Several university labs have asked us for a machine that lets someone feel virtual objects with a whole hand. I'd like us to build a five-finger robot hand on an arm, bolted to a desk and facing the user. The user's five fingertips are linked to the robot's, the arm follows the hand around, and the fingers push back when a virtual object is touched. We'd build each one to order for a single lab, about ten a year. It's a premium instrument, so how well it works comes before cost, but a lab technician must be able to open it and service it.

Each fingertip has to give 3.6 N, all five at once for a short grip, and must let go of the user by itself at about 5 N. Neighbouring fingers, leaving out the thumb, should be no more than 35 mm apart at their roots, or they won't meet an adult's fingertips. The hand should follow over an area 400 mm wide and 250 mm high in front of the robot, at a slow exploring speed of about 0.1 m/s, with its palm toward the user. If someone hits the stop button, the arm mustn't fall.

Keep it under 15 kg, on a base no larger than 350 by 450 mm, held down with M8 bolts. It lives indoors in a clean lab. Our control box stands apart: it gives 24 V at up to 13 A and connects through one 20-wire cable, which also carries the PC's Ethernet. Aim for 180 W in normal use. We have a general machine shop with printers and an assembly bench, and the usual outside suppliers for castings, sheet metal, moulding, gears, extrusions, heat treatment, circuit boards and finishing.

**Design reasoning**

**What five fingertips ask of the arm**

Five tips at 3.6 N make 18 N. With the fingers stretched out toward the user, the tips lie on average 0.22 m from the wrist's centre. I estimate 3.8 kg beyond the shoulder, 2.2 kg beyond the elbow and 1.1 kg for the hand, with their centres 0.22, 0.18 and 0.09 m from shoulder, elbow and wrist when the arm is stretched. Three axes per finger let it push in three directions, and six in the arm place and turn the palm: 21 drives.

I put the area to be followed 200 mm ahead of the first axis. With the arm 80 mm to one side, its corners lie 299 mm from the shoulder in the arm's plane. Links of 165 and 170 mm reach 335 mm.

| Choice | Taken | Alternative | Why it loses |
|---|---|---|---|
| Links | 165 and 170 mm | two of 300 mm | 18 × 0.82 + 3.8 × 9.81 × 0.39 = 29.3 N m at the shoulder, which gives 20.8 at its peak |
| Finger motors | in hand and fingers | in the forearm, with tendons | fifteen drives' tendons would cross three wrist axes, and their friction would mask small forces |
| Shoulder reduction | 246:1 head and our own 26/7 stage | one head for all of it | 18 N m on a 32 mm head that bears 14 at most |
| Elbow motor | along the upper arm, with bevels | across the elbow | the unit is 124 mm long, and the arm's plates span 63 |

**Torque, axis by axis**

| Axis | Worst need, N m | Rated / peak | Gearhead at peak / its limit |
|---|---|---|---|
| Turn | 18 × 0.56 = 10 | 13.9 / 20.8 | 5.8 / 14 |
| Shoulder | 18 × 0.555 + 3.8 × 9.81 × 0.22 = 18 | 13.9 / 20.8 | 5.8 / 14 |
| Elbow | 18 × 0.39 + 2.2 × 9.81 × 0.18 = 11 | 8.3 / 12.5 | 6.4 / 14 |
| Roll | 18 × 0.21 + 1.1 × 9.81 × 0.085 = 4.7, with the hand fully pitched | 2.3 / 5 | 3.5 / 5.3 |
| Yaw | 18 × 0.22 + 1.1 × 9.81 × 0.09 = 4.9 | 4.4 / 5 | 3.5 / 5.3 |
| Pitch | as yaw, 4.9 | 3.2 / 5 | 5 / 5.3 |

The wrist therefore carries a full five-finger load for a short time only. With the hand fully pitched, a peak of 4.4 N m would leave roll 0.3 short, so its current limit lets it give 5, as yaw does: its gearhead then bears 3.5 of its 5.3. The wider pitch that the palm needs lifts roll's need to 4.9, the same as yaw's, which leaves 2%: the full grip is to be tested in that pose, and the motor's heat with it.
Turn and shoulder run at 47 deg/s, and the elbow at 86. With 531:1 heads they would have 22 and 40, and the wrist only 0.05 m/s in and out at the area's corners. There the shoulder turns by up to 7.8 rad for each metre, so its 47 deg/s, or 0.82 rad/s, give 0.82 / 7.8 = 0.105 m/s. The price is torque: a full grip takes 18 / 13.9 = 1.3 times the shoulder's rated torque, and 11 / 8.3 = 1.3 times the elbow's. Their motors then give off about 1.7 times their rated heat, and how long they bear it is to be tested. The arm's weight alone asks 8.2 and 3.9 N m, which is within their rating. At the motors that is 8.2 / (246 × 26/7) = 0.009 N m and 3.9 / (246 × 2) = 0.008, and each brake holds at least 0.03.

**One cartridge for turn and shoulder**

Both axes use the same spindle, which also carries three planets between a 21-tooth sun and a 57-tooth ring. It runs in two 6805 bearings 26 mm apart. The 18 N m that tips the turn axis puts 18 / 0.026 = 690 N on each, against a static rating of about 2,600 N. The gearhead's shaft carries torque only. Four 2 mm dowels pass the shoulder ring's reaction into the bracket, 175 N each at peak, so the screws only hold. Metal stops stand 3 degrees past the range.

**An elbow drive that hardly loads the shoulder**

The elbow unit runs back along the upper arm. With that arm level, the unit's middle lies 4 mm from the shoulder axis horizontally, so its weight adds almost nothing there. A 2:1 bevel pair turns the corner. Four 2.5 mm dowels on an 18 mm circle carry the torque into the forearm: 12.5 / (4 × 0.009) = 350 N each.

**Wrist**

Roll and yaw have 14:21 belts, which let their motors lie beside the axes; pitch is direct. At 5 N m the belts of roll and yaw each pull 5 / 0.0167 = 300 N. I estimate 335 N as allowable. Each small pulley has a bearing beyond the belt, on a carriage that slides 0.7 mm either way to set tension.

**Three motors in a slim finger**

Spread and root motors are 10 mm across and lie one above the other, 14 mm apart. The root motor's case is itself the spread axis's shaft, in two 10 mm bearings. The third motor lies in the 13.5 mm finger tube.

- Root: 3.6 × 0.1205 = 0.43 N m, against 0.43 rated and 0.55 peak.
- Middle joint: 3.6 × 0.0485 = 0.175 N m, against 0.145 and 0.2.
- Spread: 0.43 N m, against 0.7 rated.

The root joint's bevels have 12 and 26 teeth. At peak the tooth load is 0.55 / 0.00597 = 92 N. The roots see 92 / (2.6 × 0.46 × 0.3) = 256 MPa and the flanks an estimated 1,100 MPa or more, which calls for case-hardened steel. A 30 degree pressure angle keeps the 12-tooth pinion free of undercut.

A 7 mm steel ball on each thimble sits on a magnet in the robot's fingertip. It swivels, and it pulls off without any release gear. The thimbles come in three bores, 13, 15.8 and 20.8 mm, and are slit and drawn shut by a rubber band.

**Pieces at ten a year**

No mould or die pays back at this volume.

| Pieces | Material | Process and what it asks |
|---|---|---|
| Base plate, bracket, arm plates, forearm frame, wrist fork, hand base, finger seats | aluminium 6061-T6 | milled; cutter radii inside, paired bores in one set-up |
| Post, cartridge housings, spacers | aluminium 6061-T6 | turned |
| Palm and foot plates | aluminium 6061-T6 | laser cut; flat |
| Wrist cross, drive cheek, yokes, finger tubes, knuckles, tip forks | aluminium 7075-T6 | turned and milled; thin ears need the strength |
| Spindles, planetary gears, sectors, spread and knuckle gears, cross shafts | alloy steel 42CrMo4 | turned, then hobbed, milled or broached; gears need run-out |
| Root bevels | case-hardening steel 16MnCr5 | turned, teeth milled, hardened, seats ground |
| Elbow and roll shafts | stainless steel 303 | turned |
| Covers, housing, thimbles | PA12 | sintered; walls mostly 1.5 to 2.5 mm |
| Four boards | FR4 | etched and reflowed |

Gearmotors, bearings, belts, pulleys, elbow bevels, force sensors and magnets are bought.

**Cables that roll with the turn axis**

Four cables climb the post, leave it into a duct, and loop in a 67 mm trough at its head, where they roll as the arm turns. One ends at the shoulder motor. The other three pass beside it, and the two for wrist and hand keep a wave of slack for shoulder and elbow. Each finger has three motor leads and a screened sensor lead to boards in the palm.

**Assembly and service**

The post is bolted to the plate from below. Cartridges, carriages and fingers are built as units. Each finger stands on two M2 screws that a driver reaches through its bracket. Most covers go on with their own unit, and stuck-on panels hide some of their screws. Two screws at the back free the housing's lid, which slides forward off the arm board with the arm in place.

**Check against the brief**

| Target | Verdict |
|---|---|
| 3.6 N at five tips | to be tested: the peaks cover it, also with the hand fully pitched, where roll needs up to 4.7 N m and has 5, but pitch and yaw by only 2%, and shoulder, elbow, wrist, root and middle joints exceed their rated torque |
| Lets go at 5 N | to be tested |
| Roots within 35 mm | met, 30.1 mm at most |
| 400 × 250 mm area | met for the wrist's position |
| Palm toward the user | missed over much of the upper half and at one side: at top centre the forearm points 85 degrees up and pitch gives 60; at that side the arm turns 61 degrees and yaw gives 45; both ranges must grow past those angles, the fork, and the forearm with it, must grow longer so that the yaw motor can move back, since the pitch tube would meet it at about 49 degrees; the hand's back shell must be cut away where it would meet the wrist cover, at about 69 degrees of pitch, and whether the rest of the hand then clears the forearm has to be worked out |
| 0.1 m/s | met for the wrist's position: 0.27 sideways at full reach, 0.16 at the area's centre, 0.105 in and out at its corners; missed while the palm is kept toward the user: 0.1 sideways at the centre turns the arm at 0.1 / 0.2 = 0.5 rad/s, or 29 deg/s, and yaw gives 20; in and out at the upper corners the forearm tilts at up to 43 deg/s, and pitch gives 30; faster drives that still give 5 N m have to be worked out for both |
| No fall at a stop | met for turn, shoulder and elbow, which have power-off brakes; the wrist has none, so whether the hand sags is to be tested |
| Under 15 kg | not shown: my estimate of 14 kg leaves only 7%, and the model's own figure is 12.7; the pieces have to be weighed |
| Base 350 × 450 mm, M8 | met, 310 × 380 mm, four bolts |
| 24 V, 13 A, one 20-wire cable | met for the cable, with a 20-pin socket; the current is to be tested, at an estimated 11.5 A with every drive at peak and the standby supply |
| 180 W in use | to be tested |
| Opened and serviced by a technician | met for the arm board, behind two screws; not shown for the fingers' plugs, the hand's boards and the palm, side and forearm covers, whose screws lie under glued panels: how these come off whole has to be worked out; pressed and bonded joints need a press or heat |
| Premium cost | not costed |

Other weak spots stay open. The encoders sit on the motors and do not see gear play, which I estimate at a few millimetres at the fingertips: if a trial shows that it spoils the feel, the joints must get encoders of their own. The finger gears are open, which suits only a clean lab, and with up to 92 N at the teeth they can nip the user's fingers, so safety is missed there: each pair must get a guard, whose room between the moving links has to be worked out, and which may cost a joint some swing. The hand's back passes the yaw motor with an estimated 1.5 mm to spare, so no lead may lie on top of that motor.

**Open points, not yet in the model that follows**

- These hold up its release: finger gear guards, wider and faster pitch and yaw, panels that a technician can take off.

design.py (build123d, millimetres) builds the pieces and their assembly, and ends with product, the parts list, where each made piece names the folder of its shop programs. Its other words: bodies: what moves as one, the first standing still; joins: how the copies of a body hold; joints: a tree, each at 0 in the pose drawn; couples: gears, screws, belts and cables; cables: drawn only; order: each copy with the way it comes from, and how far; show: about six seconds of the product at work; stands: false if it is held, hung or bolted down; mounted: what a wall, door or bench holds; yearly: how many are made in a year; spec: the ratings, loads, sizes and flows of such a product; turn: leaves its place by turning; drives: what moves each axis; tools: tool points with their payload; tolerances: datums, sizes and fits that matter, by piece. Part 1 of 5:

FILE: design.py
"""III five-fingered haptic interface: a six-axis arm on a post, and a hand with five three-axis fingers."""

import math
from functools import cache

from build123d import *


# ---------------------------------------------------------------- axes
SHOULDER_Z = 468
UPPER_ARM = 165
ARM_OFFSET = 80  # from the post's axis to the middle of the arm
FOREARM = 170
ROLL_DROP = 10  # the roll axis passes under the elbow axis
LINK_1, LINK_2 = 72, 46

# Joint angles as the robot stands, and their limits. The shoulder is 0 with the upper arm hanging.
ARM_POSE = {"turn": 0, "shoulder": -63, "elbow": 28.5, "roll": 2, "yaw": -8, "pitch": 1}
ARM_LIMITS = {"turn": (-110, 110), "shoulder": (-125, 0), "elbow": (0, 145), "roll": (-90, 90), "yaw": (-45, 45), "pitch": (-60, 60)}
FINGERS = ["thumb", "index", "middle", "ring", "little"]
FINGER_POSE = {"thumb": (7, 20, 15), "index": (-14, 7, 66), "middle": (-14, -2, 86), "ring": (-10, -5, 93), "little": (10, 3, 100)}
SPREAD_LIMIT, THUMB_SPREAD_LIMIT, ROOT_LIMITS, KNUCKLE_LIMITS = 30, 36, (-35, 90), (0, 112)
FINGER_ROOT = {"thumb": (-42, -92, -24), "index": (-43, -88, 57), "middle": (-13, -91, 57), "ring": (10, -90, 52), "little": (33, -100, 41)}  # the middle finger's motors swing past the yaw motor
FINGER_LEAN = {"thumb": -61, "index": -10, "middle": 0, "ring": 7, "little": 12}
THUMB_SWING, THUMB_TWIST = 38, 24
THIMBLE_WAY = {"thumb": (-0.2, -0.9, -0.4), "index": (0.3, -0.5, -0.8), "middle": (0.1, -0.7, -0.7), "ring": (0, -0.65, -0.75), "little": (-0.3, -0.25, -0.9)}

# ---------------------------------------------------------------- stand
PLATE_X, PLATE_Y, PLATE_T = (-155, 155), (-300, 80), 20
BENCH_BOLT_INSET, PLATE_EDGE_R = 16, 3
PLATE_POCKET_X, PLATE_POCKET_Y, PLATE_POCKET_DEPTH = (10, 126), (-272, -126), 13  # two, in the underside
HOUSING_HALF, HOUSING_Y, HOUSING_TOP, HOUSING_WALL = 115, (-178, 62), 71, 2.5
HOUSING_SCREWS = [(x, y) for x in (-100, 100) for y in (16, 45)]
LID_SEAM, LID_LAP, LID_SCREWS = 0.4, 5, [(x, 44) for x in (-86, 86)]  # the housing parts on the post's axis
POST_D, WAIST_D, HEAD_D, POST_BORE = 70, 66, 72, 46
POST_FOOT, WAIST_Z, POST_TOP = 18, (246, 294), 422
POST_BOLT_CIRCLE = 58
POST_SEAM, LID_NOTCH_Y = 0.35, (-88, -74)  # the depth of a V groove down the post, in line with the housing's seam; a notch to pull the lid by
TROUGH_D, TROUGH_Z = 67, 404  # the harness rolls in here as the arm turns
CABLE_PORT_W, CABLE_PORT_Z, NOTCH_W, NOTCH_Z = 20, ((44, 64), (254, 284)), 21, 374
DUCT_Z, DUCT_HALF, DUCT_REACH = (190, POST_TOP), 12, 46
DUCT_SCREWS = [(-POST_D / 2, 0, 232), (-HEAD_D / 2, 0, 345)]
ARM_BOARD_SIZE, ARM_BOARD_T, ARM_BOARD_Y, ARM_BOARD_LIFT = (180, 76), 1.6, -82, 8
ARM_PLUG_X, ARM_PLUG_Y, INLET_PLUG_Y = {"inlet": -74, "turn": -51, "shoulder": -23, "elbow": 8, "wrist": 42, "hand": 70}, 28, 19  # no two are alike; the inlet's stands across the row
ARM_BOARD_HOLES = [(x, y) for x in (-85, 85) for y in (-33, 33)] + [(-62, 17), (-8, 17), (62, 17)]  # three stand under the plugs
INLET_AT, INLET_WALL = (-67, 64, 43), 7  # the socket in the rear wall

# ---------------------------------------------------------------- bearing cartridge of the first two axes
CARTRIDGE_D, CARTRIDGE_Z = 50, (-66, -26)  # measured from the spindle's flange face
CARTRIDGE_BEARING_Z = (-35, -61)
CARTRIDGE_BOLT_CIRCLE, CARTRIDGE_SIDE_Z = 43.5, -48
POST_DOWEL, POST_DOWEL_ANGLES = (6, 16), (60, 90)  # take the turn drive's torque into the post; each pair of holes is reamed as one
CARTRIDGE_DOWEL, CARTRIDGE_DOWEL_ANGLE = (2, 12), 22  # four, so far above and below level, take the shoulder ring gear's torque into the bracket, likewise: m6 in H7, 175 N each at peak
SPINDLE_FLANGE_D, SPINDLE_FLANGE_T, SPINDLE_PILOT_D, SPINDLE_BORE = 41, 6.7, 20, 19
SPINDLE_BOLT_CIRCLE, SPINDLE_BOLT_ANGLE = 32, 22  # a screw on either side of each planet
STAGE_MODULE, STAGE_TEETH, STAGE_Z, PLANETS = 0.7, (21, 18, 57), (-19, -7), 3  # the last planetary stage: sun, planet and ring
STAGE_RATIO, PLANET_R = 1 + STAGE_TEETH[2] / STAGE_TEETH[0], STAGE_MODULE * sum(STAGE_TEETH[:2]) / 2
PLANET_PIN, PLANET_PIN_Z, PLANET_BUSH = (5, 22), -23, (7, 10)
STAGE_BACKLASH, PLANET_PLAY = 0.014, 0.01  # of each wheel's teeth, and of a bush that is burnished to its pin; the planets are picked in sets
CAGE_R, CAGE_Z, CAGE_WINDOW_HALF, CAGE_WINDOW_FLOOR, PLANET_FLOAT = 18.6, -25.4, 9, 4.5, 0.3
RING_Z, RING_BORE, RING_TIP_R = (-19.5, -7.5), 42, 19.4  # the ring's tips are shortened, to clear the planets' roots
SKIRT_D, SKIRT_Z, SKIRT_PIN, SKIRT_PIN_Z = 44, -42, (4, 6), -37.5  # the ring's skirt is bonded and pinned to the housing's nose
SUN_CUP_D, SUN_CUP_Z, SUN_NECK_D = 17, (-70, -31), 12.6
MOTOR_PLATE_T = 7
BIG_FACE_Z = CARTRIDGE_Z[0] - MOTOR_PLATE_T
BIG_GEARHEAD_D, BIG_PILOT_D, BIG_BOLT_CIRCLE, BIG_SHAFT_D, BIG_SHAFT_L, BIG_KEY = 32, 20, 26, 10, 25, 3
BIG_GEARHEAD_L, BIG_MOTOR_L = 50, 124  # the head, and the whole unit
KEY_PLAY = 0.04  # DIN 6885 sliding keyways, D10: they go on without fitting, and retaining compound fills the play
KEYWAY = BIG_KEY + KEY_PLAY
SHOULDER_FOOT_Z = (442, 449)
SHOULDER_CLOCKING = 45  # of the shoulder's cartridge about its axis
SPINDLE_CLOCKING = SHOULDER_CLOCKING - 90 - sum(ARM_LIMITS["shoulder"]) / 2  # of the shoulder's spindle on the upper arm: its lug is between the stops at mid-range
STOP_LUG_HALF, STOP_TOP_Z, OVERRUN = 4, -1, 3  # the lug on a spindle's flange meets a post of the ring so many degrees past the range
RING_PROBE_R, RING_LEAD_Z = 23, -24

# ---------------------------------------------------------------- shoulder and upper arm
BARREL_D, BARREL_X, CAP_END = 78, (-41, 37), -104
COVER_WALL = 2
HUB_AT = (2, 5)  # the centre of the upper arm's round end
HUB_R, ELBOW_R, CREST_R, BELLY_R = 49, 22, 150, 340  # the four arcs of the upper arm's outline
DRUM_X, DRUM_LIP_X, SHELL_X, SIDE_FACE_X = 38, 59, (46, 114), 127
SIDE_HOLE_AT, PRY_SLOT_ANGLE = (-5, 47), 52  # in the side cover's border
INNER_PLATE_X, OUTER_PLATE_X = (48, 54), (104, 111)
PLATE_INSET, SIDE_BORDER = 5, 11
WINDOW_HALF, WINDOW_END = 23, -125
SIDE_SCREWS = [(-142, -3), (-30, -10)]  # under the inset
SHELL_SCREWS = [(-147, 7), (-52, 8)]
DRUM_SCREWS = [(37, 14), (-7, 40)]
DRIVE_DIP = 16
ELBOW_FACE, ELBOW_TAIL = 105, 235  # along that line from the elbow axis
PINION_BLOCK, PINION_PIN_AT = (35.5, 45.5), 31.5
FLAG_AT, FLAG_REACH, FLAG_R, ELBOW_STOP_X = (46, 50), 11.5, 5.4, -17  # the pinion shaft's flag meets a screw head 3 degrees past the elbow's range
BLOCK_SCREWS = [(40.5, -7), (40.5, 7), (101.5, -3), (101.5, 12)]  # along and above that line
BLOCK_DOWELS = [(40.5, 0), (101.5, 4.5)]  # set the two plates and the pinion shaft's two bearings in line
TIE_AT = (-38, 20)
BELLY_SCREWS = [(-100, -31), (-38, -36)]
MOTOR_CAP_SCREW, LEAD_CHANNEL = (180, 19), (3.2, 17.3)  # along and above that line; the radius and height of the cap's way for the cable
MOUNT_R, MOUNT_WALL, MOUNT_RELIEF_D, MOUNT_HEADS_D = 18, 3.6, 25, 5.8  # round the bearing of the pinion shaft's cup; under and round the gearhead's screws
BEVEL_MODULE, BEVEL_TEETH, BEVEL_FACE, BEVEL_BOLT_CIRCLE = 1.5, (18, 36), 10, 19
BEVEL_BACK, BEVEL_RIM, BEVEL_DISH_R = 15, 18.5, 19
BEVEL_DOWEL, BEVEL_DOWEL_CIRCLE = (2.5, 10), 18  # four, between the screws and midway in the hub's wall, carry the elbow's torque: 350 N each at peak
GEAR_GUARD_SCREWS, WHEEL_ROOM = [(31.5, -10), (31.5, 10)], 28.8
ELBOW_BEARING_X, ELBOW_SPACER_D = (-27, 25), 12.8  # the inner faces of the two bearings, from the middle of the arm

# ---------------------------------------------------------------- forearm and wrist, from the wrist centre
BEAM_HALF, BEAM_FRONT, HUB_SIDE = 13, 81, -6
BELT_PITCH, BELT_W, BELT_T, PULLEY_TEETH, BELT_CENTRES, BELT_TAKE_UP = 5, 12, 1.5, (14, 21), 35.8, 0.7  # 160 mm belts; a motor slides so far either way
PULLEY_Z, PULLEY_MIDDLE = (6.8, 19.3), 13  # the teeth of both pulleys, from the gearhead's face
PULLEY_KEY, KEYSEAT_FLOOR, KEY_TOP, PULLEY_KEY_Z = (3, 10), 3.2, 6.2, 12  # DIN 6885 A 3 x 3 x 10 in a 10 mm shaft
SMALL_HEAD_D, SMALL_HEAD_L, SMALL_D, SMALL_L, SMALL_PILOT_D, SMALL_BOLT_CIRCLE = 22, 40, 17, 70, 10, 15  # the wrist's gearmotors
SMALL_SHAFT_D, SMALL_SHAFT_L, SMALL_KEY, SMALL_KEY_TOP, SMALL_KEY_Z = 6, 21, 2, 3.8, (5, 17)  # DIN 6885 2 x 2 x 12
SMALL_KEYWAY = SMALL_KEY + KEY_PLAY
WRIST_PLATE_T, WRIST_PLATE_HALF = 7, 18.3
CARRIAGE_T, CARRIAGE_RECESS, CARRIAGE_CAP_Z, CARRIAGE_BACK = 5, 2.2, (20.5, 24.5), 19
CLAMP_SCREWS, CARRIAGE_CAP_SCREWS = [(x, 6) for x in (-14.6, 14.6)], [(x, 14) for x in (-8.5, 8.5)]
STOP_DOWEL, STOP_DOWEL_OUT, PULLEY_DOWEL_R, PLATE_DOWEL_R, WRIST_OVERRUN = (3, 12), 5, 11.5, 12.5, 2  # a dowel in each large pulley runs between two in its plate
ROLL_BEARING_Y, ROLL_FLANGE_Y, ROLL_BOLT_CIRCLE = (BEAM_FRONT, BEAM_FRONT + 35), (55, 59), 17
FORK_BAR_Y, FORK_FLOOR_Z, FORK_TOP_Z = (48, ROLL_FLANGE_Y[0]), -27, 18
WRIST_COVER_R, WRIST_COVER_Z, WRIST_COVER_STEP_Y = 20.5, (-55.4, -60.6), 21  # its bottom under the large pulley, and under the motor's
FORE_COVER_Y, FORE_COVER_R, FORE_COVER_X = (69, 123), (13, 17), 35
FORE_SCREW_Y, FORE_SCREW_GRIP = (114, 128), (5, 3)  # under the insets; the front ones end in the wall round the roll spacer
GUARD_Y, GUARD_R, GUARD_NOTCH_Y, GUARD_NOTCH_Z = (56.5, BEAM_FRONT + WRIST_PLATE_T), 24, 63, (-22, 14)
CHEEK_X, IDLER_X, CHEEK_R, CHEEK_FLAT, CHEEK_FOOT_T = (28, 34), (-42, -37), 13.2, 11, 4
CHEEK_HOLLOW_R, CHEEK_HOLLOW_AT = 9, (-24, -19)  # under the drive cheek, where it passes the wrist cover's rim
CHEEK_SCREWS, CHEEK_DOWELS = [(38.5, -16.5), (38.5, 1.5), (-22, -16), (-22, 17)], [(31, -4), (-30, 0)]  # the drive cheek's, then the idler's
SENSOR_PROBE, HOME_MAGNET, LEAD_HOLE_D, PULLEY_PROBE_R = (4, 6), (3, 4), 2.2, 14.5  # homing sensors
PITCH_TUBE_D, PITCH_FACE_X, PITCH_WALL, CROSS_R = 25, 13, 3, 15.5
PITCH_DOWEL, PITCH_DOWEL_R, PITCH_DOWEL_ANGLE, PITCH_PROBE_X, PITCH_LEAD_D = (4, 12), 16, 215, 11, 3  # the drive cheek's stop dowel carries the homing magnet on its end

# ---------------------------------------------------------------- hand, from the wrist centre
BASE_Y, BASE_BACK_T = (-85, -60), 4
BASE_X, BASE_BOTTOM, BASE_TOP, BASE_STEP, BASE_STEP_X = (-30, 48), -63, 20, 10, 18
PALM_PLATE_T, FOOT_PLATE_T = 2, 3
PALM_PLATE_SCREWS = [(45, -60), (45, 7), (-27, -60), (-45, 17)]
PALM_COVER_SCREWS = [(-6, -52), (-6, -6), (42, -30)]  # under the panel
BACK_SHELL_SCREWS = [(40, -30), (-10, -54)]
SEAT_SCREW_Y = (-79, -68)
FOOT_SCREWS = [(-19, -79), (-12, -70)]
THUMB_SEAT_SCREWS = [(2, -9), (2, 9)]
HAND_BOARD_SIZE, HAND_BOARD_AT, HAND_BOARD_T, BOARD_GAP, BOARD_CORNER = (66, 60), (9, -27.5), 1, 4.5, 4
HAND_BOARD_HOLES = [(x, y) for x in (-29, 29) for y in (-26, 20)]
FINGER_PLUG_X, FINGER_PLUG_Y, HAND_PLUG_X, HAND_PLUG_Y = (-19, -11.5, -4, 3.5, 11), (23, 12.5, 2), {"Ethernet": -3.5, "supply": 9.5}, -11  # under the motor board
SENSOR_PLUG_X, SENSOR_PLUG_Y = (-23, -17, -11, -5, 1), 26.4  # at the force board's upper edge, on its top and its underside in turn
HEADER_AT, HEADER_SIZE = (0, -21.5), (50, 3.4)
SHELL_WALL, PALM_Y, PANEL_Y, SEAM_Y, SHELL_SIDE, SHELL_BOTTOM = 1.6, -90, -98, -78, 52, -68
PANE_X, PANE_Y, PANE_Z = 48.5, (-62, -35), (13, 52)
SHELL_EDGE_R, BROW_Z, BROW_OUT, PANEL_EDGE_R = 3, 14, 2, 4  # above the brow the palm stands out under the fingers
PRY_SLOTS_X = (-42, 30)  # in the seam, under the hand

# ---------------------------------------------------------------- finger, from the crossing of its first two axes
MODULE, SPREAD_TEETH, ROOT_TEETH, KNUCKLE_TEETH = 0.5, (14, 42), (12, 26), (10, 22)
SHIFT = {14: 0.2, 10: 0.4}
PINION_W, BACKLASH = {14: 3.3, 10: 1.7}, 0.04
ROOT_MODULE, ROOT_TOOTH_FACE, ROOT_PRESSURE_ANGLE = 0.55, 2.6, 30  # the root's pinion and crown wheel are straight bevels, case-hardened; the module is that at the heel
ROOT_ADDENDUM, ROOT_DEDENDUM, ROOT_FLANK_FOOT, ROOT_SHIFT = 0.9, 1.05, 0.8, 0.1  # in modules; under the flank's foot the root is one arc
ROOT_RUN_OUT_R = 4.5  # the wheel's gaps end here in the pointed mill's slope, short of the hub
ROOT_CONE_DISTANCE = ROOT_MODULE * math.hypot(*ROOT_TEETH) / 2
MOTOR_D, NOSE_D, NOSE_PITCH, NOSE_L, MOTOR_SHAFT_D, MOTOR_FLAT = 10, 7, 0.5, 2.2, 2, 0.8
MOTOR_DROP = MODULE * sum(SPREAD_TEETH) / 2
BRACKET_Y, BRACKET_Z, BRACKET_HALF, BRACKET_WALL, BRACKET_FLOOR = (15, 41.5), (-22, 9), 9, 3.5, 2.5
BRACKET_SCREWS = [(-7, 23), (7, 33.5)]
FLANGE_SCREW_X, FLANGE_T = 6.8, 2.2
HUB_BEARING_Z, HUB_L, HUB_PLAY = NOSE_L + 0.2, 2.2, 0.03  # spread and knuckle pinions run on their hubs, in a ball bearing ahead of the gearhead's nose
YOKE_WALL_Y, ROOT_FACE_Y, SECTOR_SCREW_Z = (7.9, 10), 13.5, -7.2
SECTOR_W, SECTOR_TEETH, APRON_R = 2.6, 20, 9.2
SECTOR_DOWEL_R, SECTOR_DOWEL_ANGLE = 7, 32  # beside the screw; it is reamed through yoke and sector as one, and carries the torque
SPREAD_DOWEL, SPREAD_DOWEL_R, SPREAD_DOWEL_ANGLE, SECTOR_LUG_R = (2, 6), 9.4, 30, 9.7  # the sector's lugs meet two dowels in the bracket
HEEL_Z, HEEL_Y, HORN_Y = -2, (5.5, 7.3), 2.8  # the tube's heels meet ledges on the yoke, and the second link the knuckle's horns
ROOT_BUSH, ROOT_BUSH_Y, ROOT_HUB_L = (4, 6, 3), 7.6, 3.3  # the root pinion's hub runs in the yoke, and its shoulder on the bush's end: they take tooth force and thrust off the gearhead
CROWN_FACE, CROWN_PLAY = {22: (5.6, 6.7)}, 0.02  # the radii of the teeth's ends, and the play of each flank
CROWN_HUB_D, CROWN_RECESS, CROWN_BLEND, CROWN_CUTTER = 4.6, 1.5, 0.5, 60  # the pinion's tips pass in the recess; the gaps are cut by a pointed mill of that angle
LEAD_WINDOW_HALF, LEAD_WINDOW_Z = 4, (12.5, 20)  # passes the knuckle motor's plug
ROOT_SPAN, KNUCKLE_SPAN, EAR_GAP = 4.8, 4, 0.2  # half the room between a joint's two bearings, and from there to the ears
PIVOT_D, PIVOT_FLAT, PIVOT_BEARING_L = 3, 1, 2.4
PIVOT_HEAD_T, PIVOT_SLOT = 0.9, (1, 0.4)  # the slot is as wide as the smallest end mill
ROOT_FORK_HALF, TIP_FORK_HALF = 9, 7.9
TUBE_D, TUBE_Z, PLUG_D, PLUG_Z = 13.5, (13, 65), 11.8, 58
TUBE_FLOOR_Z, TUBE_FOOT_Z = 12.8, 12  # the bore's floor, and the step under it on the palm's side
KNUCKLE_FACE_Z, KNUCKLE_SCREW_Z, CLIP_Z = 60.6, 61.8, 27
SENSOR_D, SENSOR_L, SPIGOT_D, SPIGOT_L, SENSOR_Z = 14, 27, 10, 4, 10.5
TIP_Z = SENSOR_Z + SENSOR_L - SPIGOT_L
MAGNET_D, MAGNET_T, MAGNET_SINK, BALL_D = 5, 5, 1, 7  # the ball pulls free at 5 N
NOSE_ANGLE, NOSE_AT, NOSE_H = 45, (0, -2, 11.5), 2  # the mouth of an angled tip, from the tip's seat
THIMBLE_BORE = {"thumb": 20.8, "index": 15.8, "middle": 15.8, "ring": 15.8, "little": 13}  # at the mouth, a little under the fingertip's breadth
BAND_Z, BAND_T = (11, 18), 0.8

# ---------------------------------------------------------------- standard parts
PITCH = {1.6: 0.35, 2: 0.4, 2.5: 0.45, 3: 0.5, 4: 0.7, 5: 0.8, 6: 1}
CLEARANCE = {1.6: 1.8, 2: 2.2, 2.5: 2.9, 3: 3.4, 4: 4.5, 5: 5.5, 6: 6.6, 8: 9}
COUNTERBORE = {1.6: 3.3, 2: 4.3, 2.5: 5, 3: 6, 4: 8, 5: 10, 6: 11, 8: 15}
CAP_HEAD = {1.6: (3, 1.5), 2: (3.8, 1.5), 2.5: (4.5, 2), 3: (5.5, 2.5), 4: (7, 3), 5: (8.5, 4), 6: (10, 5)}  # ISO 4762: head, key
BEARINGS = {"6805": (25, 37, 7), "6800": (10, 19, 5), "6900": (10, 22, 6), "6001": (12, 28, 8), "6804": (20, 32, 7), "6801": (12, 21, 5), "6705": (25, 32, 4), "6701": (12, 18, 4), "MR84": (4, 8, 2)}
DOWEL_D, DOWEL_L, DOWEL_SLIP = 2, 8, 2.05
TIGHT = 0.01  # what a bearing's seat is under its ring: K7 in aluminium
PRESS = 0.02  # what the hole of a stop, post or bevel dowel is reamed under it
BONDED = 0.02  # the play that retaining compound fills
TAPPING_D, TAPPING_PILOT = 2.9, 2.3

X, Y, Z = Vector(1, 0, 0), Vector(0, 1, 0), Vector(0, 0, 1)
CUT, KEEP = Mode.SUBTRACT, Mode.INTERSECT


# ================================================================ sketches and features
def polar(r, degrees):
    return r * math.cos(math.radians(degrees)), r * math.sin(math.radians(degrees))


def bolt_circle(d, count, start=0):
    return [polar(d / 2, start + 360 * k / count) for k in range(count)]


def frame(at, way, across=None):
    """A place whose z axis points that way."""
    return Location(Plane(origin=at, x_dir=across, z_dir=way))


def outline(*corners):
    """A sketch through corners (u, v) or (u, v, radius)."""
    with BuildSketch() as sketch:
        Polygon(*[c[:2] for c in corners], align=None)
        for u, v, *radius in corners:
            if radius:
                fillet(sketch.vertices().sort_by_distance((u, v, 0))[0], radius[0])
    return sketch.sketch


def oblong(u, v, radius=0):
    return outline(*[(a, b, radius) if radius else (a, b) for a, b in ((u[0], v[0]), (u[1], v[0]), (u[1], v[1]), (u[0], v[1]))])


def disc(r, at=(0, 0)):
    with BuildSketch() as sketch:
        with Locations(at):
            Circle(r)
    return sketch.sketch


def lobe(a, ra, b, rb):
    """Two circles and the tangents between them."""
    way = math.degrees(math.atan2(b[1] - a[1], b[0] - a[0]))
    lean = math.degrees(math.acos((ra - rb) / math.dist(a, b)))
    on = lambda centre, r, angle: Vector(centre) + Vector(polar(r, way + angle))
    with BuildSketch() as sketch:
        with BuildLine():
            ThreePointArc(on(a, ra, lean), on(a, ra, 180), on(a, ra, -lean))
            Line(on(a, ra, -lean), on(b, rb, -lean))
            ThreePointArc(on(b, rb, -lean), on(b, rb, 0), on(b, rb, lean))
            Line(on(b, rb, lean), on(a, ra, lean))
        make_face()
    return sketch.sketch


def wedge(r, start, end, at=(0, 0)):
    return Pos(at) * outline((0, 0), *[polar(r, start + (end - start) * k / 4) for k in range(5)])


def flatted(d, flat):
    """A round hole or shaft with one flat, toward +u."""
    with BuildSketch() as sketch:
        Circle(d / 2)
        with Locations((flat + d / 2, 0)):
            Rectangle(d, d, mode=CUT)
    return sketch.sketch


def two_flats(d, flat):
    return disc(d / 2) & oblong((-flat, flat), (-d, d))


def key_outline(middle):
    width, length = PULLEY_KEY
    return lobe((0, middle - (length - width) / 2), width / 2, (0, middle + (length - width) / 2), width / 2)


def eased(shape, radius):
    """The sketch with the cutter's radius in each inside corner."""
    face = shape.faces()[0]
    with BuildSketch() as sketch:
        add(shape)
        fillet([v for v in sketch.vertices() if sum(face.is_inside(Vector(v) + Vector(polar(0.05, 7 + 15 * k))) for k in range(24)) > 13], radius)
    return sketch.sketch


def shrunk(shape, by):
    with BuildSketch() as sketch:
        add(shape)
        if by:
            offset(amount=-by, kind=Kind.INTERSECTION)
    return sketch.sketch


def laid(sketch, axis, at):
    """The sketch square to an axis: (y, z) for x, (x, z) for y, (x, y) for z."""
    return {"x": Plane.YZ.offset(at), "y": Plane.XZ.offset(-at), "z": Plane.XY.offset(at)}[axis] * sketch


def pad(sketch, axis, start, end, mode=Mode.ADD, place=Location()):
    way = (place * Pos({"x": X, "y": Y, "z": Z}[axis])).position - place.position
    extrude(place * laid(sketch, axis, min(start, end)), abs(end - start), dir=way, mode=mode)


def block(x, y, z, mode=Mode.ADD, place=Location()):
    pad(oblong(x, y), "z", *z, mode, place)


def turned(*corners, mode=Mode.ADD, place=Location()):
    """Revolves corners (radius, z) about the z axis."""
    revolve(place * laid(outline(*corners), "y", 0), Axis.Z.located(place), mode=mode)


def boss(d, at, way, length, mode=Mode.ADD):
    with Locations(frame(at, way)):
        Cylinder(d / 2, length, align=(Align.CENTER, Align.CENTER, Align.MIN), mode=mode)


def hole(d, at, way, depth):
    boss(d, at, way, depth, CUT)


def drilled(d, place, depth, point=140):
    """With the drill's point, where it breaks out of a wall."""
    turned((0, 0), (d / 2, 0), (d / 2, depth), (0, depth + d / 2 / math.tan(math.radians(point / 2))), mode=CUT, place=place)


def tapped(size, at, way, depth):
    """A blind thread, with the tap drill two pitches deeper."""
    hole(size, at, way, depth)
    hole(size - PITCH[size], at, way, depth + 2 * PITCH[size])


def counterbored(size, at, way, through, sink):
    hole(CLEARANCE[size], at, way, through)
    hole(COUNTERBORE[size], at, way, sink)


def countersunk(size, at, way, through):
    """For an ISO 10642 head."""
    r, bore = 1.12 * size + 0.05, CLEARANCE[size] / 2
    turned((0, 0), (r, 0), (bore, r - bore), (bore, through), (0, through), mode=CUT, place=frame(at, way))


def seat(d, at, way, depth, lead=0.3):
    """A fitting bore with a lead-in."""
    turned((0, 0), (d / 2 + lead, 0), (d / 2, lead), (d / 2, depth), (0, depth), mode=CUT, place=frame(at, way))


def involute(degrees):
    return math.tan(math.radians(degrees)) - math.radians(degrees)


def half_tooth(teeth, module, shift, r, backlash=BACKLASH):
    """Half the angle of a 20 degree involute tooth at radius r, in radians."""
    base = module * teeth / 2 * math.cos(math.radians(20))
    at_pitch = (math.pi / 2 + 2 * shift * math.tan(math.radians(20)) - backlash / module) / teeth
    return at_pitch + involute(20) - involute(math.degrees(math.acos(min(base / r, 1))))


def toothed(teeth, flank):
    """A wheel from one flank, given as (radius, half angle) from root to tip. A tooth points along +u."""
    with BuildSketch() as sketch:
        with BuildLine():
            for k in range(teeth):
                rising, falling, following = ([polar(r, 360 * n / teeth + side * math.degrees(a)) for r, a in flank] for n, side in ((k, -1), (k, 1), (k + 1, -1)))
                for side in (rising, falling):
                    ThreePointArc(*side[-3:])
                    if len(side) > 3:
                        Line(*side[:2])
                Line(rising[-1], falling[-1])
                Line(falling[0], following[0])
        make_face()
    return sketch.sketch


def spur(teeth, shift, module=MODULE, backlash=BACKLASH):
    root, tip = module * (teeth / 2 + shift - 1.25), module * (teeth / 2 + shift + 1)
    start = max(root, module * teeth / 2 * math.cos(math.radians(20)))
    radii = [root] * (start > root) + [start, (start + tip) / 2, tip]
    return toothed(teeth, [(r, half_tooth(teeth, module, shift, r, backlash)) for r in radii])


def ring_flank():
    """One flank of a gap in the ring gear, as (radius, half angle)."""
    teeth = STAGE_TEETH[2]
    root = STAGE_MODULE * (teeth / 2 + 1.25)
    return [(r, half_tooth(teeth, STAGE_MODULE, 0, r, -STAGE_BACKLASH)) for r in (RING_TIP_R, (RING_TIP_R + root) / 2, root)]


def arm_outline(inset=0):
    """The upper arm seen along the shoulder axis: two round ends, a hollow crest and a full belly."""
    hub, elbow = Vector(HUB_AT), Vector(-UPPER_ARM, 0)
    span = elbow - hub

    def centre(to_hub, to_elbow):
        along = (to_hub**2 - to_elbow**2 + span.length**2) / (2 * span.length)
        return hub + (span * along + span.cross(Z) * math.sqrt(to_hub**2 - along**2)) / span.length

    crest, belly = centre(CREST_R + HUB_R, CREST_R + ELBOW_R), centre(BELLY_R - HUB_R, BELLY_R - ELBOW_R)
    toward = lambda a, b, r: a + (b - a).normalized() * r
    middle = (hub + elbow) / 2
    top, bottom = ([toward(c, p, r) for p in (hub, middle, elbow)] for c, r in ((crest, CREST_R + inset), (belly, BELLY_R - inset)))
    with BuildSketch() as sketch:
        with BuildLine():
            ThreePointArc(*top)
            ThreePointArc(top[2], (-UPPER_ARM - ELBOW_R + inset, 0), bottom[2])
            ThreePointArc(*bottom[::-1])
            ThreePointArc(bottom[0], hub + X * (HUB_R - inset), top[0])
        make_face()
    return sketch.sketch


DRIVE_LINE = Pos(ARM_OFFSET, -UPPER_ARM, 0) * Rot(-DRIVE_DIP, 0, 0)  # y runs from the elbow axis to the motor's tail


def on_drive_line(along, above):
    return tuple((DRIVE_LINE * Pos(0, along, above)).position)[1:]


def finger_place(finger):
    if finger == "thumb":
        return Pos(FINGER_ROOT[finger]) * Rot(0, 0, THUMB_SWING) * Rot(0, FINGER_LEAN[finger], 0) * Rot(0, 0, THUMB_TWIST)
    return Pos(FINGER_ROOT[finger]) * Rot(0, FINGER_LEAN[finger], 0)


def seat_place(finger):
    """The middle of a finger seat's foot, in the hand."""
    x, y, _ = (finger_place(finger) * Pos(0, sum(BRACKET_Y) / 2, BRACKET_Z[0])).position
    if finger == "thumb":
        return Pos(x, y, BASE_BOTTOM) * Rot(0, 0, THUMB_SWING)
    return Pos(x, 0, BASE_STEP if x > BASE_STEP_X else BASE_TOP)


# ================================================================ stand
POST_DOWELS = [polar(HEAD_D / 2, angle) for angle in POST_DOWEL_ANGLES]
POST_FLANK = [(POST_D / 2, WAIST_Z[0] - 4), (WAIST_D / 2, WAIST_Z[0] + 2), (WAIST_D / 2, WAIST_Z[1] - 2), (HEAD_D / 2, WAIST_Z[1] + 6)]
POST_SEAM_PATH = [(r - POST_SEAM, z) for r, z in ((POST_D / 2, HOUSING_TOP - 6), *POST_FLANK, (HEAD_D / 2, POST_TOP + 1))]


def make_base_plate():
    with BuildPart() as part:
        pad(oblong(PLATE_X, PLATE_Y, 10), "z", 0, PLATE_T)
        fillet(part.faces().sort_by(Axis.Z)[-1].edges(), PLATE_EDGE_R)
        for side in (-1, 1):
            pad(oblong(sorted(side * x for x in PLATE_POCKET_X), PLATE_POCKET_Y, 12), "z", 0, PLATE_POCKET_DEPTH, CUT)
        for x in (PLATE_X[0] + BENCH_BOLT_INSET, PLATE_X[1] - BENCH_BOLT_INSET):
            for y in (PLATE_Y[0] + BENCH_BOLT_INSET, PLATE_Y[1] - BENCH_BOLT_INSET):
                counterbored(8, (x, y, PLATE_T), -Z, PLATE_T, 9)
        hole(POST_D + 0.1, (0, 0, POST_FOOT), Z, PLATE_T)  # locates the post
        for x, y in bolt_circle(POST_BOLT_CIRCLE, 6, 30):
            counterbored(6, (x, y, 0), Z, PLATE_T, 7)
        for x, y in HOUSING_SCREWS:
            counterbored(3, (x, y, 0), Z, PLATE_T, 12)
        for x, y in ARM_BOARD_HOLES:
            tapped(3, (x, ARM_BOARD_Y + y, PLATE_T), -Z, 8)
    return part.part


@cache
def housing_body(inset):
    front, back = HOUSING_Y
    side = outline((front, -20), (back + 5, -20), (back - 3, HOUSING_TOP - 2, 5), (-108, HOUSING_TOP + 1, 110), (front, PLATE_T + 3, 4))
    end = outline((-HOUSING_HALF - 4, -20), (HOUSING_HALF + 4, -20), (HOUSING_HALF - 4, HOUSING_TOP + 4), (-HOUSING_HALF + 4, HOUSING_TOP + 4))
    with BuildPart() as body:
        pad(shrunk(side, inset), "x", -150, 150)
        pad(shrunk(end, inset), "y", -200, 100, KEEP)
        fillet([e for e in body.edges() if abs(e.center().X) > 100 and e.center().Z > -10], 4 - inset)
    return body.part


def housing_skin(front, back):
    """The housing's wall between two places along y, round the post and on the base plate."""
    add(housing_body(0), mode=KEEP)
    block((-150, 150), (front, back), (PLATE_T, 100), KEEP)
    hole(HEAD_D + 1, (0, 0, PLATE_T), Z, 60)


def make_base_housing():
    """The half behind the post. It carries the inlet, and stays on."""
    with BuildPart() as part:
        add(housing_body(0))
        add(housing_body(HOUSING_WALL), mode=CUT)
        for x, y in HOUSING_SCREWS:
            boss(8, (x, y, PLATE_T), Z, 60)
            hole(TAPPING_PILOT, (x, y, PLATE_T), Z, 11)
        for x, z in LID_SCREWS:
            boss(11, (x, 0, z), Y, 70)
        housing_skin(0, 100)
        for x, z in LID_SCREWS:
            counterbored(3, (x, 70, z), -Y, 70, 67)
        boss(32, INLET_AT, -Y, INLET_WALL)
        hole(20.2, INLET_AT, -Y, INLET_WALL)
    return part.part


def make_housing_lid():
    """The half over the arm board. It slides off forward, with the arm assembled and the plate on its bench."""
    with BuildPart(mode=Mode.PRIVATE) as lap:
        add(housing_body(HOUSING_WALL - 0.3))
        block((-150, 150), (-LID_LAP, LID_LAP), (PLATE_T, 100), KEEP)
        with BuildPart(mode=CUT):
            block((-150, 150), (-LID_SEAM, LID_LAP), (PLATE_T, 100))
            add(housing_body(HOUSING_WALL + 0.3), mode=CUT)
        add(housing_body(HOUSING_WALL + 1.3), mode=CUT)
    with BuildPart() as part:
        add(housing_body(0))
        add(housing_body(HOUSING_WALL), mode=CUT)
        for x, z in LID_SCREWS:
            pad(oblong(sorted((x - math.copysign(4, x), math.copysign(HOUSING_HALF + 5, x))), (z - 4, z + 4)), "y", -14, 0)
        housing_skin(-200, -LID_SEAM)
        add(lap.part)
        hole(HEAD_D + 1, (0, 0, PLATE_T), Z, 60)
        block((-HEAD_D / 2 - 0.5, HEAD_D / 2 + 0.5), (0, LID_LAP), (PLATE_T, 100), CUT)
        pad(oblong(LID_NOTCH_Y, (PLATE_T - 2, PLATE_T + 2), 1), "x", -150, 150, CUT)
        for x, z in LID_SCREWS:
            boss(8, (x, 0, z), -Y, 5)
            hole(TAPPING_PILOT, (x, 0, z), -Y, 12)
    return part.part


def make_post():
    low, head, bore = POST_D / 2, HEAD_D / 2, POST_BORE / 2
    step = SHOULDER_FOOT_Z[0] + BIG_FACE_Z
    with BuildPart() as part:
        turned((bore, POST_FOOT), (low - 0.5, POST_FOOT), (low, POST_FOOT + 0.5), *POST_FLANK, (head, POST_TOP - 0.5), (head - 0.5, POST_TOP), (bore, POST_TOP))
        loft([laid(outline((r, 0), (r + 1, -1), (r + 1, 1)), "z", z) for r, z in POST_SEAM_PATH], ruled=True, mode=CUT)
        hole(TROUGH_D, (0, 0, TROUGH_Z), Z, POST_TOP - TROUGH_Z)
        seat(CARTRIDGE_D, (0, 0, TROUGH_Z), -Z, TROUGH_Z - step, 0.5)
        for at in DUCT_SCREWS:
            tapped(3, at, X, 6.5)
        for x, y in bolt_circle(POST_BOLT_CIRCLE, 6, 30):
            tapped(6, (x, y, POST_FOOT), Z, 16)
        for x, y in bolt_circle(HEAD_D, 3):
            countersunk(4, (x, y, SHOULDER_FOOT_Z[0] + CARTRIDGE_SIDE_Z), (-x, -y, 0), 14)
        for x, y in POST_DOWELS:
            hole(POST_DOWEL[0] - PRESS, (x, y, SHOULDER_FOOT_Z[0] + CARTRIDGE_SIDE_Z), (-x, -y, 0), 14)
        for axis, z in zip("yx", CABLE_PORT_Z):
            pad(oblong((-CABLE_PORT_W / 2, CABLE_PORT_W / 2), z, 5.5), axis, -40, 0, CUT)
        pad(oblong((-NOTCH_W / 2, NOTCH_W / 2), (NOTCH_Z, POST_TOP + 10), 5.5), "x", -40, 0, CUT)  # lets the harness back in under the saddle
    return part.part


def duct_body(inset):
    low, high = DUCT_Z
    with BuildPart() as body:
        pad(shrunk(outline((-20, low - 60), (-20, high + 10), (-DUCT_REACH, high + 10), (-DUCT_REACH, low + 35, 250)), inset), "y", -DUCT_HALF, DUCT_HALF)
        pad(shrunk(oblong((-DUCT_REACH - 1, -10), (-DUCT_HALF + 0.5, DUCT_HALF - 0.5), 6), inset), "z", CABLE_PORT_Z[1][0] - 10 if inset else low, high, KEEP)
    return body.part


def make_cable_duct():
    with BuildPart() as part:
        add(duct_body(0))
        add(duct_body(1.5), mode=CUT)
        boss(8.5, (-DUCT_REACH, 0, DUCT_SCREWS[1][2]), X, 12)
        for x, y, z in DUCT_SCREWS:
            counterbored(3, (x - 13, y, z), X, 15, 10)
        turned((0, 0), (POST_D / 2, 0), *POST_FLANK, (HEAD_D / 2, POST_TOP + 1), (0, POST_TOP + 1), mode=CUT)
    return part.part


# ================================================================ bearing cartridge, used at the post's head and in the shoulder
PLANET_ANGLES = [360 * k / PLANETS for k in range(PLANETS)]
SPINDLE_SCREWS = [polar(SPINDLE_BOLT_CIRCLE / 2, angle + side * SPINDLE_BOLT_ANGLE) for angle in PLANET_ANGLES for side in (-1, 1)]
SKIRT_PINS = [(x, y, SKIRT_PIN_Z) for x, y in bolt_circle(CARTRIDGE_D, 3, 60)]
CARTRIDGE_DOWELS = [at for side in (-1, 1) for at in bolt_circle(CARTRIDGE_BOLT_CIRCLE, 2, side * CARTRIDGE_DOWEL_ANGLE - SHOULDER_CLOCKING)]
SPINDLE_MAGNET_AT = (-SPINDLE_FLANGE_D / 2, 0, -SPINDLE_FLANGE_T / 2)  # opposite the lug; it passes the ring's homing sensor at mid-range


def make_cartridge_housing():
    r, nose, (rear, front), bearing = CARTRIDGE_D / 2 - 0.02, SKIRT_D / 2 - 0.02, CARTRIDGE_Z, BEARINGS["6805"]
    with BuildPart() as part:
        turned((16.5, rear), (r - 0.5, rear), (r, rear + 0.5), (r, SKIRT_Z), (nose, SKIRT_Z), (nose, front - 0.5), (nose - 0.5, front), (16.5, front))
        seat(bearing[1], (0, 0, rear), Z, CARTRIDGE_BEARING_Z[0] + bearing[2] - rear)
        for x, y in bolt_circle(CARTRIDGE_BOLT_CIRCLE, 4):
            tapped(3, (x, y, rear), Z, 8)
        for x, y in bolt_circle(CARTRIDGE_D, 3):
            hole(4, (x, y, CARTRIDGE_SIDE_Z), (-x, -y, 0), 9)
        for x, y, z in SKIRT_PINS:
            hole(SKIRT_PIN[0], (x, y, z), (-x, -y, 0), 9)
        for x, y in POST_DOWELS:
            hole(POST_DOWEL[0] - PRESS, (x, y, CARTRIDGE_SIDE_Z), (-x, -y, 0), HEAD_D / 2 - 16)
        for x, y in CARTRIDGE_DOWELS:
            drilled(CARTRIDGE_DOWEL[0], Pos(x, y, rear), CARTRIDGE_DOWEL[1] / 2 + 1, 118)
    return part.part


def ring_gear(limits):
    """The fixed wheel of the last stage. The two posts on its rim are the axis' stops; the homing sensor stands between them."""
    r, bore, skirt, (low, high) = CARTRIDGE_D / 2 - 0.02, RING_BORE / 2, SKIRT_D / 2, RING_Z
    swing, step = (limits[1] - limits[0]) / 2 + OVERRUN, CARTRIDGE_Z[1] + 0.3
    with BuildPart() as part:
        turned((skirt + 0.3, SKIRT_Z), (r - 0.5, SKIRT_Z), (r, SKIRT_Z + 0.5), (r, STOP_TOP_Z), (bore, STOP_TOP_Z), (bore, high), (RING_TIP_R - 0.2, high), (RING_TIP_R - 0.2, low),
               (bore, low), (bore, step), (skirt, step), (skirt, SKIRT_Z + 0.3))
        pad(toothed(STAGE_TEETH[2], ring_flank()), "z", low, high, CUT, Rot(0, 0, 180 / STAGE_TEETH[2]))
        pad(wedge(50, -swing, swing), "z", high, 0, CUT)
        for side in (-1, 1):
            block((0, 30), (-STOP_LUG_HALF, STOP_LUG_HALF), (high, 0), CUT, Rot(0, 0, side * swing))
        block((-30, 0), (-4, 4), (high, 0), CUT)
        pad(lobe((0, RING_LEAD_Z), 1.1, (0, 0), 1.1), "x", -30, 1.4 - r, CUT)  # takes the sensor's lead under the harness
        for x, y, z in SKIRT_PINS:
            hole(SKIRT_PIN[0], (x, y, z), (-x, -y, 0), 5)
    return part.part


def make_turn_ring_gear():
    return ring_gear(ARM_LIMITS["turn"])


def make_shoulder_ring_gear():
    return ring_gear(ARM_LIMITS["shoulder"])


def make_planet():
    width = STAGE_Z[1] - STAGE_Z[0]
    with BuildPart() as part:
        pad(spur(STAGE_TEETH[1], 0, STAGE_MODULE, STAGE_BACKLASH), "z", 0, width)
        seat(PLANET_BUSH[0], (0, 0, width), -Z, width)
    return part.part


def make_sun_shaft():
    """Sits on the gearhead's shaft and key, and reaches through the spindle to the planets. Its neck lets the hob run out."""
    (end, neck), cup, depth = SUN_CUP_Z, SUN_CUP_D / 2, BIG_FACE_Z + BIG_SHAFT_L - SUN_CUP_Z[0]
    with BuildPart() as part:
        turned((0, end), (cup, end), (cup, neck), (SUN_NECK_D / 2, neck), (SUN_NECK_D / 2, STAGE_Z[0]), (0, STAGE_Z[0]))
        pad(spur(STAGE_TEETH[0], 0, STAGE_MODULE, STAGE_BACKLASH), "z", *STAGE_Z)
        seat(BIG_SHAFT_D + 0.02, (0, 0, end), Z, depth)
        block((0, BIG_SHAFT_D / 2 + 1.4), (-KEYWAY / 2, KEYWAY / 2), (end, end + depth), CUT)  # DIN 6885
        hole(9.5, (0, 0, end), Z, neck - end - 4)
        hole(4, (0, 0, end + depth + 1), X, cup)  # the keyway runs out here
    return part.part


def make_cartridge_spacer():
    length = CARTRIDGE_BEARING_Z[0] - CARTRIDGE_BEARING_Z[1] - BEARINGS["6805"][2]
    with BuildPart() as part:
        turned((16.5, 0), (18.15, 0), (18.45, 0.3), (18.45, length - 0.3), (18.15, length), (16.5, length))
    return part.part

def make_spindle():
    """The axis' output, and the carrier of its planets: each goes in through a window of the cage."""
    journal, shoulder, groove = BEARINGS["6805"][0] / 2 + 0.004, CARTRIDGE_BEARING_Z[0] + BEARINGS["6805"][2], CARTRIDGE_BEARING_Z[1]
    pilot, under, end = SPINDLE_PILOT_D / 2 - 0.02, -SPINDLE_FLANGE_T, CARTRIDGE_Z[0] + 1.5
    with BuildPart() as part:
        turned((0, end), (journal - 0.5, end), (journal, end + 0.5), (journal, groove - 1.3), (11.95, groove - 1.3), (11.95, groove), (journal, groove), (journal, shoulder),  # groove for DIN 471 25
               (14.2, shoulder), (14.2, CAGE_Z), (CAGE_R, CAGE_Z), (CAGE_R, under), (pilot, under), (pilot, 2), (pilot - 0.5, 2.5), (0, 2.5))
        lug = oblong((0, 30), (-STOP_LUG_HALF, STOP_LUG_HALF)) & disc(CARTRIDGE_D / 2 - 0.2)
        pad(eased(disc(SPINDLE_FLANGE_D / 2) + lug, 1.1), "z", under, 0)
        hole(SPINDLE_BORE, (0, 0, end), Z, under + 1 - end)
        for angle in PLANET_ANGLES:
            pad(oblong((-CAGE_WINDOW_HALF, CAGE_WINDOW_HALF), (STAGE_Z[0] - PLANET_FLOAT, STAGE_Z[1] + PLANET_FLOAT), 2.1), "x", CAGE_WINDOW_FLOOR, 30, CUT, Rot(0, 0, angle))
            hole(PLANET_PIN[0], (*polar(PLANET_R, angle), 0), -Z, -PLANET_PIN_Z)
        for x, y in SPINDLE_SCREWS:
            hole(4, (x, y, 0), -Z, SPINDLE_FLANGE_T + 1)
        hole(HOME_MAGNET[0] + 0.05, SPINDLE_MAGNET_AT, X, HOME_MAGNET[1])
    return part.part


def gearhead_face(place):
    """Pilot and six M3 holes for a 32 mm gearhead that bears on z = 0 of that place, from below."""
    up = (place * Pos(Z)).position - place.position
    hole(BIG_PILOT_D + 0.05, place.position, up, MOTOR_PLATE_T)
    for x, y in bolt_circle(BIG_BOLT_CIRCLE, 6):
        hole(CLEARANCE[3], (place * Pos(x, y)).position, up, MOTOR_PLATE_T)


def motor_plate_features(place):
    """The spigot that holds a cartridge's bearings, the gearhead's seat and the cartridge's bolt holes."""
    up = (place * Pos(Z)).position - place.position
    top = CARTRIDGE_BEARING_Z[1] - BIG_FACE_Z
    boss(BEARINGS["6805"][1] - 0.04, place.position, up, top)
    gearhead_face(place)
    hole(34, (place * Pos(0, 0, 4)).position, up, top)
    for x, y in bolt_circle(CARTRIDGE_BOLT_CIRCLE, 4):
        hole(CLEARANCE[3], (place * Pos(x, y)).position, up, MOTOR_PLATE_T)


def make_motor_plate():
    with BuildPart() as part:
        boss(CARTRIDGE_D - 0.2, (0, 0, 0), Z, MOTOR_PLATE_T)
        motor_plate_features(Location())
        for near, far in zip(bolt_circle(CARTRIDGE_BOLT_CIRCLE, 4), bolt_circle(CARTRIDGE_D + 4, 4)):
            pad(lobe(near, 3.1, far, 3.1), "z", 0, 3, CUT)
    return part.part


# ================================================================ shoulder, from the crossing of the first two axes
SHOULDER_SPINDLE = frame((OUTER_PLATE_X[0], 0, 0), X, Y)
SHOULDER_DRIVE, SHOULDER_FLANGE = (SHOULDER_SPINDLE * Rot(0, 0, angle) for angle in (SHOULDER_CLOCKING, SPINDLE_CLOCKING))
UPRIGHT_X = (OUTER_PLATE_X[0] + BIG_FACE_Z, OUTER_PLATE_X[0] + CARTRIDGE_Z[0])
FOOT_Z = tuple(z - SHOULDER_Z for z in SHOULDER_FOOT_Z)
FOOT_HALF, FOOT_SCREW_SINK, SADDLE_SCREW_Z, SADDLE_SCREW_Y = 24, 3.2, sum(FOOT_Z) / 2, 35.5
SADDLE_BOSS_D, SADDLE_SEAT_Y, SADDLE_PLAY = 12, 33, 0.3  # the saddle's boss stands square on a boss of the barrel
BARREL_SCREW_X, BARREL_SCREW_Y = 10.5, 27  # under the saddles, and clear of the flange screws' seats
RIB_X, RIB_Y, RIB_Z, RIB_LEDGE = (-8, 16.5), 29.2, (-29, -14), 2.5  # the barrel's two ribs hang on the bracket's foot
CAP_SCREWS = [(BARREL_X[0] - 5, *polar(BARREL_D / 2, angle)) for angle in (25, -45)]


def make_shoulder_bracket():
    with BuildPart() as part:
        pad(outline((-FOOT_HALF, -FOOT_HALF, 21), (UPRIGHT_X[1], -FOOT_HALF), (UPRIGHT_X[1], FOOT_HALF), (-FOOT_HALF, FOOT_HALF, 21)), "z", *FOOT_Z)
        pad(oblong((-FOOT_HALF, FOOT_HALF), (FOOT_Z[0], FOOT_HALF)), "x", *UPRIGHT_X)
        pad(outline((-30, -30), (30, -30), (30, 12), (12, 30), (-12, 30), (-30, 12)), "x", -30, 50, KEEP)
        motor_plate_features(SHOULDER_DRIVE * Pos(0, 0, BIG_FACE_Z))
        for x, y in CARTRIDGE_DOWELS:
            hole(CARTRIDGE_DOWEL[0], (SHOULDER_DRIVE * Pos(x, y, BIG_FACE_Z)).position, X, MOTOR_PLATE_T)
        seat(SPINDLE_PILOT_D, (0, 0, FOOT_Z[0]), Z, 8)
        for x, y in SPINDLE_SCREWS:
            counterbored(4, (x, y, FOOT_Z[1]), -Z, 8, FOOT_SCREW_SINK)
        for side in (-1, 1):
            tapped(3, (BARREL_SCREW_X, side * FOOT_HALF, SADDLE_SCREW_Z), -side * Y, 6.5)
    return part.part


def make_shoulder_saddle():
    """One half of the collar that joins the barrel to the post."""
    low, r = POST_TOP + 1 - SHOULDER_Z, HEAD_D / 2
    with BuildPart() as part:
        boss(2 * r, (0, 0, low), Z, -low)
        hole(2 * (r - COVER_WALL), (0, 0, low), Z, -low)
        pad(disc(BARREL_D / 2), "x", -50, 50, CUT)
        block((-50, 50), (-0.1, 50), (low, 0), CUT)
        boss(SADDLE_BOSS_D, (0, -SADDLE_SEAT_Y, SADDLE_SCREW_Z), -Y, SADDLE_SCREW_Y - SADDLE_SEAT_Y - 0.1)
        counterbored(3, (0, -r - 1, SADDLE_SCREW_Z), Y, 12, r + 1 - SADDLE_SCREW_Y)
    return part.part


def make_shoulder_barrel():
    r, (rear, front) = BARREL_D / 2, BARREL_X
    inner, seat_d, (low, high), ledge = r - COVER_WALL, SADDLE_BOSS_D + 2 * SADDLE_PLAY, RIB_Z, FOOT_HALF - RIB_LEDGE
    rib = [(FOOT_HALF, low), (RIB_Y, low), (RIB_Y, SADDLE_SCREW_Z), (inner - 1.5, high), (ledge, high), (ledge, FOOT_Z[1]), (FOOT_HALF, FOOT_Z[1])]
    with BuildPart() as part:
        turned((inner, front), (r, front), (r, rear), (inner - 0.2, rear), (inner - 0.2, rear - 10), (inner - 8, rear - 10), (inner - 8, rear + 1), (inner, rear + 9), place=frame((0, 0, 0), X))
        pad(disc(TROUGH_D / 2) + oblong((0, 60), (-CARTRIDGE_D / 2 - 0.4, CARTRIDGE_D / 2 + 0.4)), "z", -r - 1, FOOT_Z[0], CUT)  # for the harness, and to slide on past the turn drive
        for side in (-1, 1):
            pad(outline(*[(side * y, z) for y, z in rib[::side]]), "x", *RIB_X)
            boss(seat_d, (0, side * BARREL_SCREW_Y, SADDLE_SCREW_Z), side * Y, SADDLE_SEAT_Y - BARREL_SCREW_Y)
            hole(seat_d, (0, side * SADDLE_SEAT_Y, SADDLE_SCREW_Z), side * Y, r - SADDLE_SEAT_Y)
            hole(TAPPING_PILOT, (0, side * FOOT_HALF, SADDLE_SCREW_Z), side * Y, SADDLE_SEAT_Y - FOOT_HALF)
            counterbored(3, (BARREL_SCREW_X, side * r, SADDLE_SCREW_Z), -side * Y, r - FOOT_HALF, r - BARREL_SCREW_Y)
        hole(CARTRIDGE_D + 1.2, (0, 0, FOOT_Z[0]), -Z, FOOT_Z[0] - low)  # the ribs swing round the turn drive's stop posts
        for x, y, z in CAP_SCREWS:
            hole(TAPPING_PILOT, (x, y, z), (0, -y, -z), 11)
    return part.part


def make_shoulder_cap():
    r, mouth = BARREL_D / 2, BARREL_X[0]
    with BuildPart() as part:
        turned((0, CAP_END), (r, CAP_END, 7), (r, mouth), (r - COVER_WALL, mouth), (r - COVER_WALL, CAP_END + COVER_WALL, 5), (0, CAP_END + COVER_WALL), place=frame((0, 0, 0), X))
        for x, y, z in CAP_SCREWS:
            hole(3.2, (x, y, z), (0, -y, -z), 4)
    return part.part


# ================================================================ upper arm, from the shoulder axis; the elbow lies toward -y
def arm_plate_holes(x, way, bearing_x):
    """What both plates have: the elbow bearing's seat, a window and the screws of blocks and tie, all from the outer face."""
    seat(BEARINGS["6900"][1] - TIGHT, (x, -UPPER_ARM, 0), way, abs(ARM_OFFSET + bearing_x - x))
    hole(19, (x, -UPPER_ARM, 0), way, 7)
    pad(lobe((-105, -9), 11, (-86, -8), 14), "x", x, x + 7 * way.X, CUT)
    for y, z in [on_drive_line(*at) for at in BLOCK_SCREWS] + [TIE_AT]:
        counterbored(3, (x, y, z), way, 7, 3.2)
    for at in BLOCK_DOWELS:
        hole(DOWEL_D, (x, *on_drive_line(*at)), way, 7)


def make_inner_plate():
    with BuildPart() as part:
        pad(arm_outline(PLATE_INSET), "x", *INNER_PLATE_X)
        arm_plate_holes(INNER_PLATE_X[0], X, ELBOW_BEARING_X[0])
        for at in GEAR_GUARD_SCREWS:
            counterbored(3, (INNER_PLATE_X[0], *on_drive_line(*at)), X, 7, 3.2)
        pad(disc(33), "x", *INNER_PLATE_X, CUT)
        for y, z in SHELL_SCREWS + DRUM_SCREWS:
            hole(3, (INNER_PLATE_X[0], y, z), X, 6)
    return part.part


def make_outer_plate():
    inside, outside = OUTER_PLATE_X
    with BuildPart() as part:
        pad(arm_outline(PLATE_INSET), "x", inside, outside)
        arm_plate_holes(outside, -X, ELBOW_BEARING_X[1])
        seat(SPINDLE_PILOT_D, (inside, 0, 0), X, 7)
        for at in SPINDLE_SCREWS:
            hole(CLEARANCE[4], (SHOULDER_FLANGE * Pos(at)).position, X, 7)
        pad(lobe((-51, -14), 8, (-49, 3), 10), "x", inside, outside, CUT)
        for angle in (-20, 25, 70, 115):
            pad(disc(7, polar(33.5, angle)), "x", inside, outside, CUT)
        for y, z in SIDE_SCREWS:
            hole(3, (inside, y, z), X, 7)
        for y, z in [*BELLY_SCREWS, on_drive_line(*MOTOR_CAP_SCREW)]:
            hole(CLEARANCE[3], (inside, y, z), X, 7)
    return part.part


BETWEEN_PLATES = (INNER_PLATE_X[1] - ARM_OFFSET, OUTER_PLATE_X[0] - ARM_OFFSET)


def block_ends(screws, dowel):
    for x, way in zip(BETWEEN_PLATES, (X, -X)):
        hole(DOWEL_D, (x, *dowel), way, 5)
        for along, above in screws:
            tapped(3, (x, along, above), way, 6)


def make_pinion_block():
    front, back = PINION_BLOCK
    with BuildPart() as part:
        pad(eased(oblong(BETWEEN_PLATES, (-11, 11)) + disc(17.5), 5.5), "y", front, back)
        seat(BEARINGS["6001"][1] - TIGHT, (0, front, 0), Y, BEARINGS["6001"][2])
        hole(24, (0, front, 0), Y, back - front)
        hole(4, (ELBOW_STOP_X, front, 0), Y, back - front)
        block_ends(BLOCK_SCREWS[:2], BLOCK_DOWELS[0])
    return part.part


ELBOW_MOTOR = frame((0, ELBOW_FACE, 0), -Y, X)
CUP_END = ELBOW_FACE - MOTOR_PLATE_T
MOUNT_FRONT = CUP_END - BEARINGS["6804"][2]
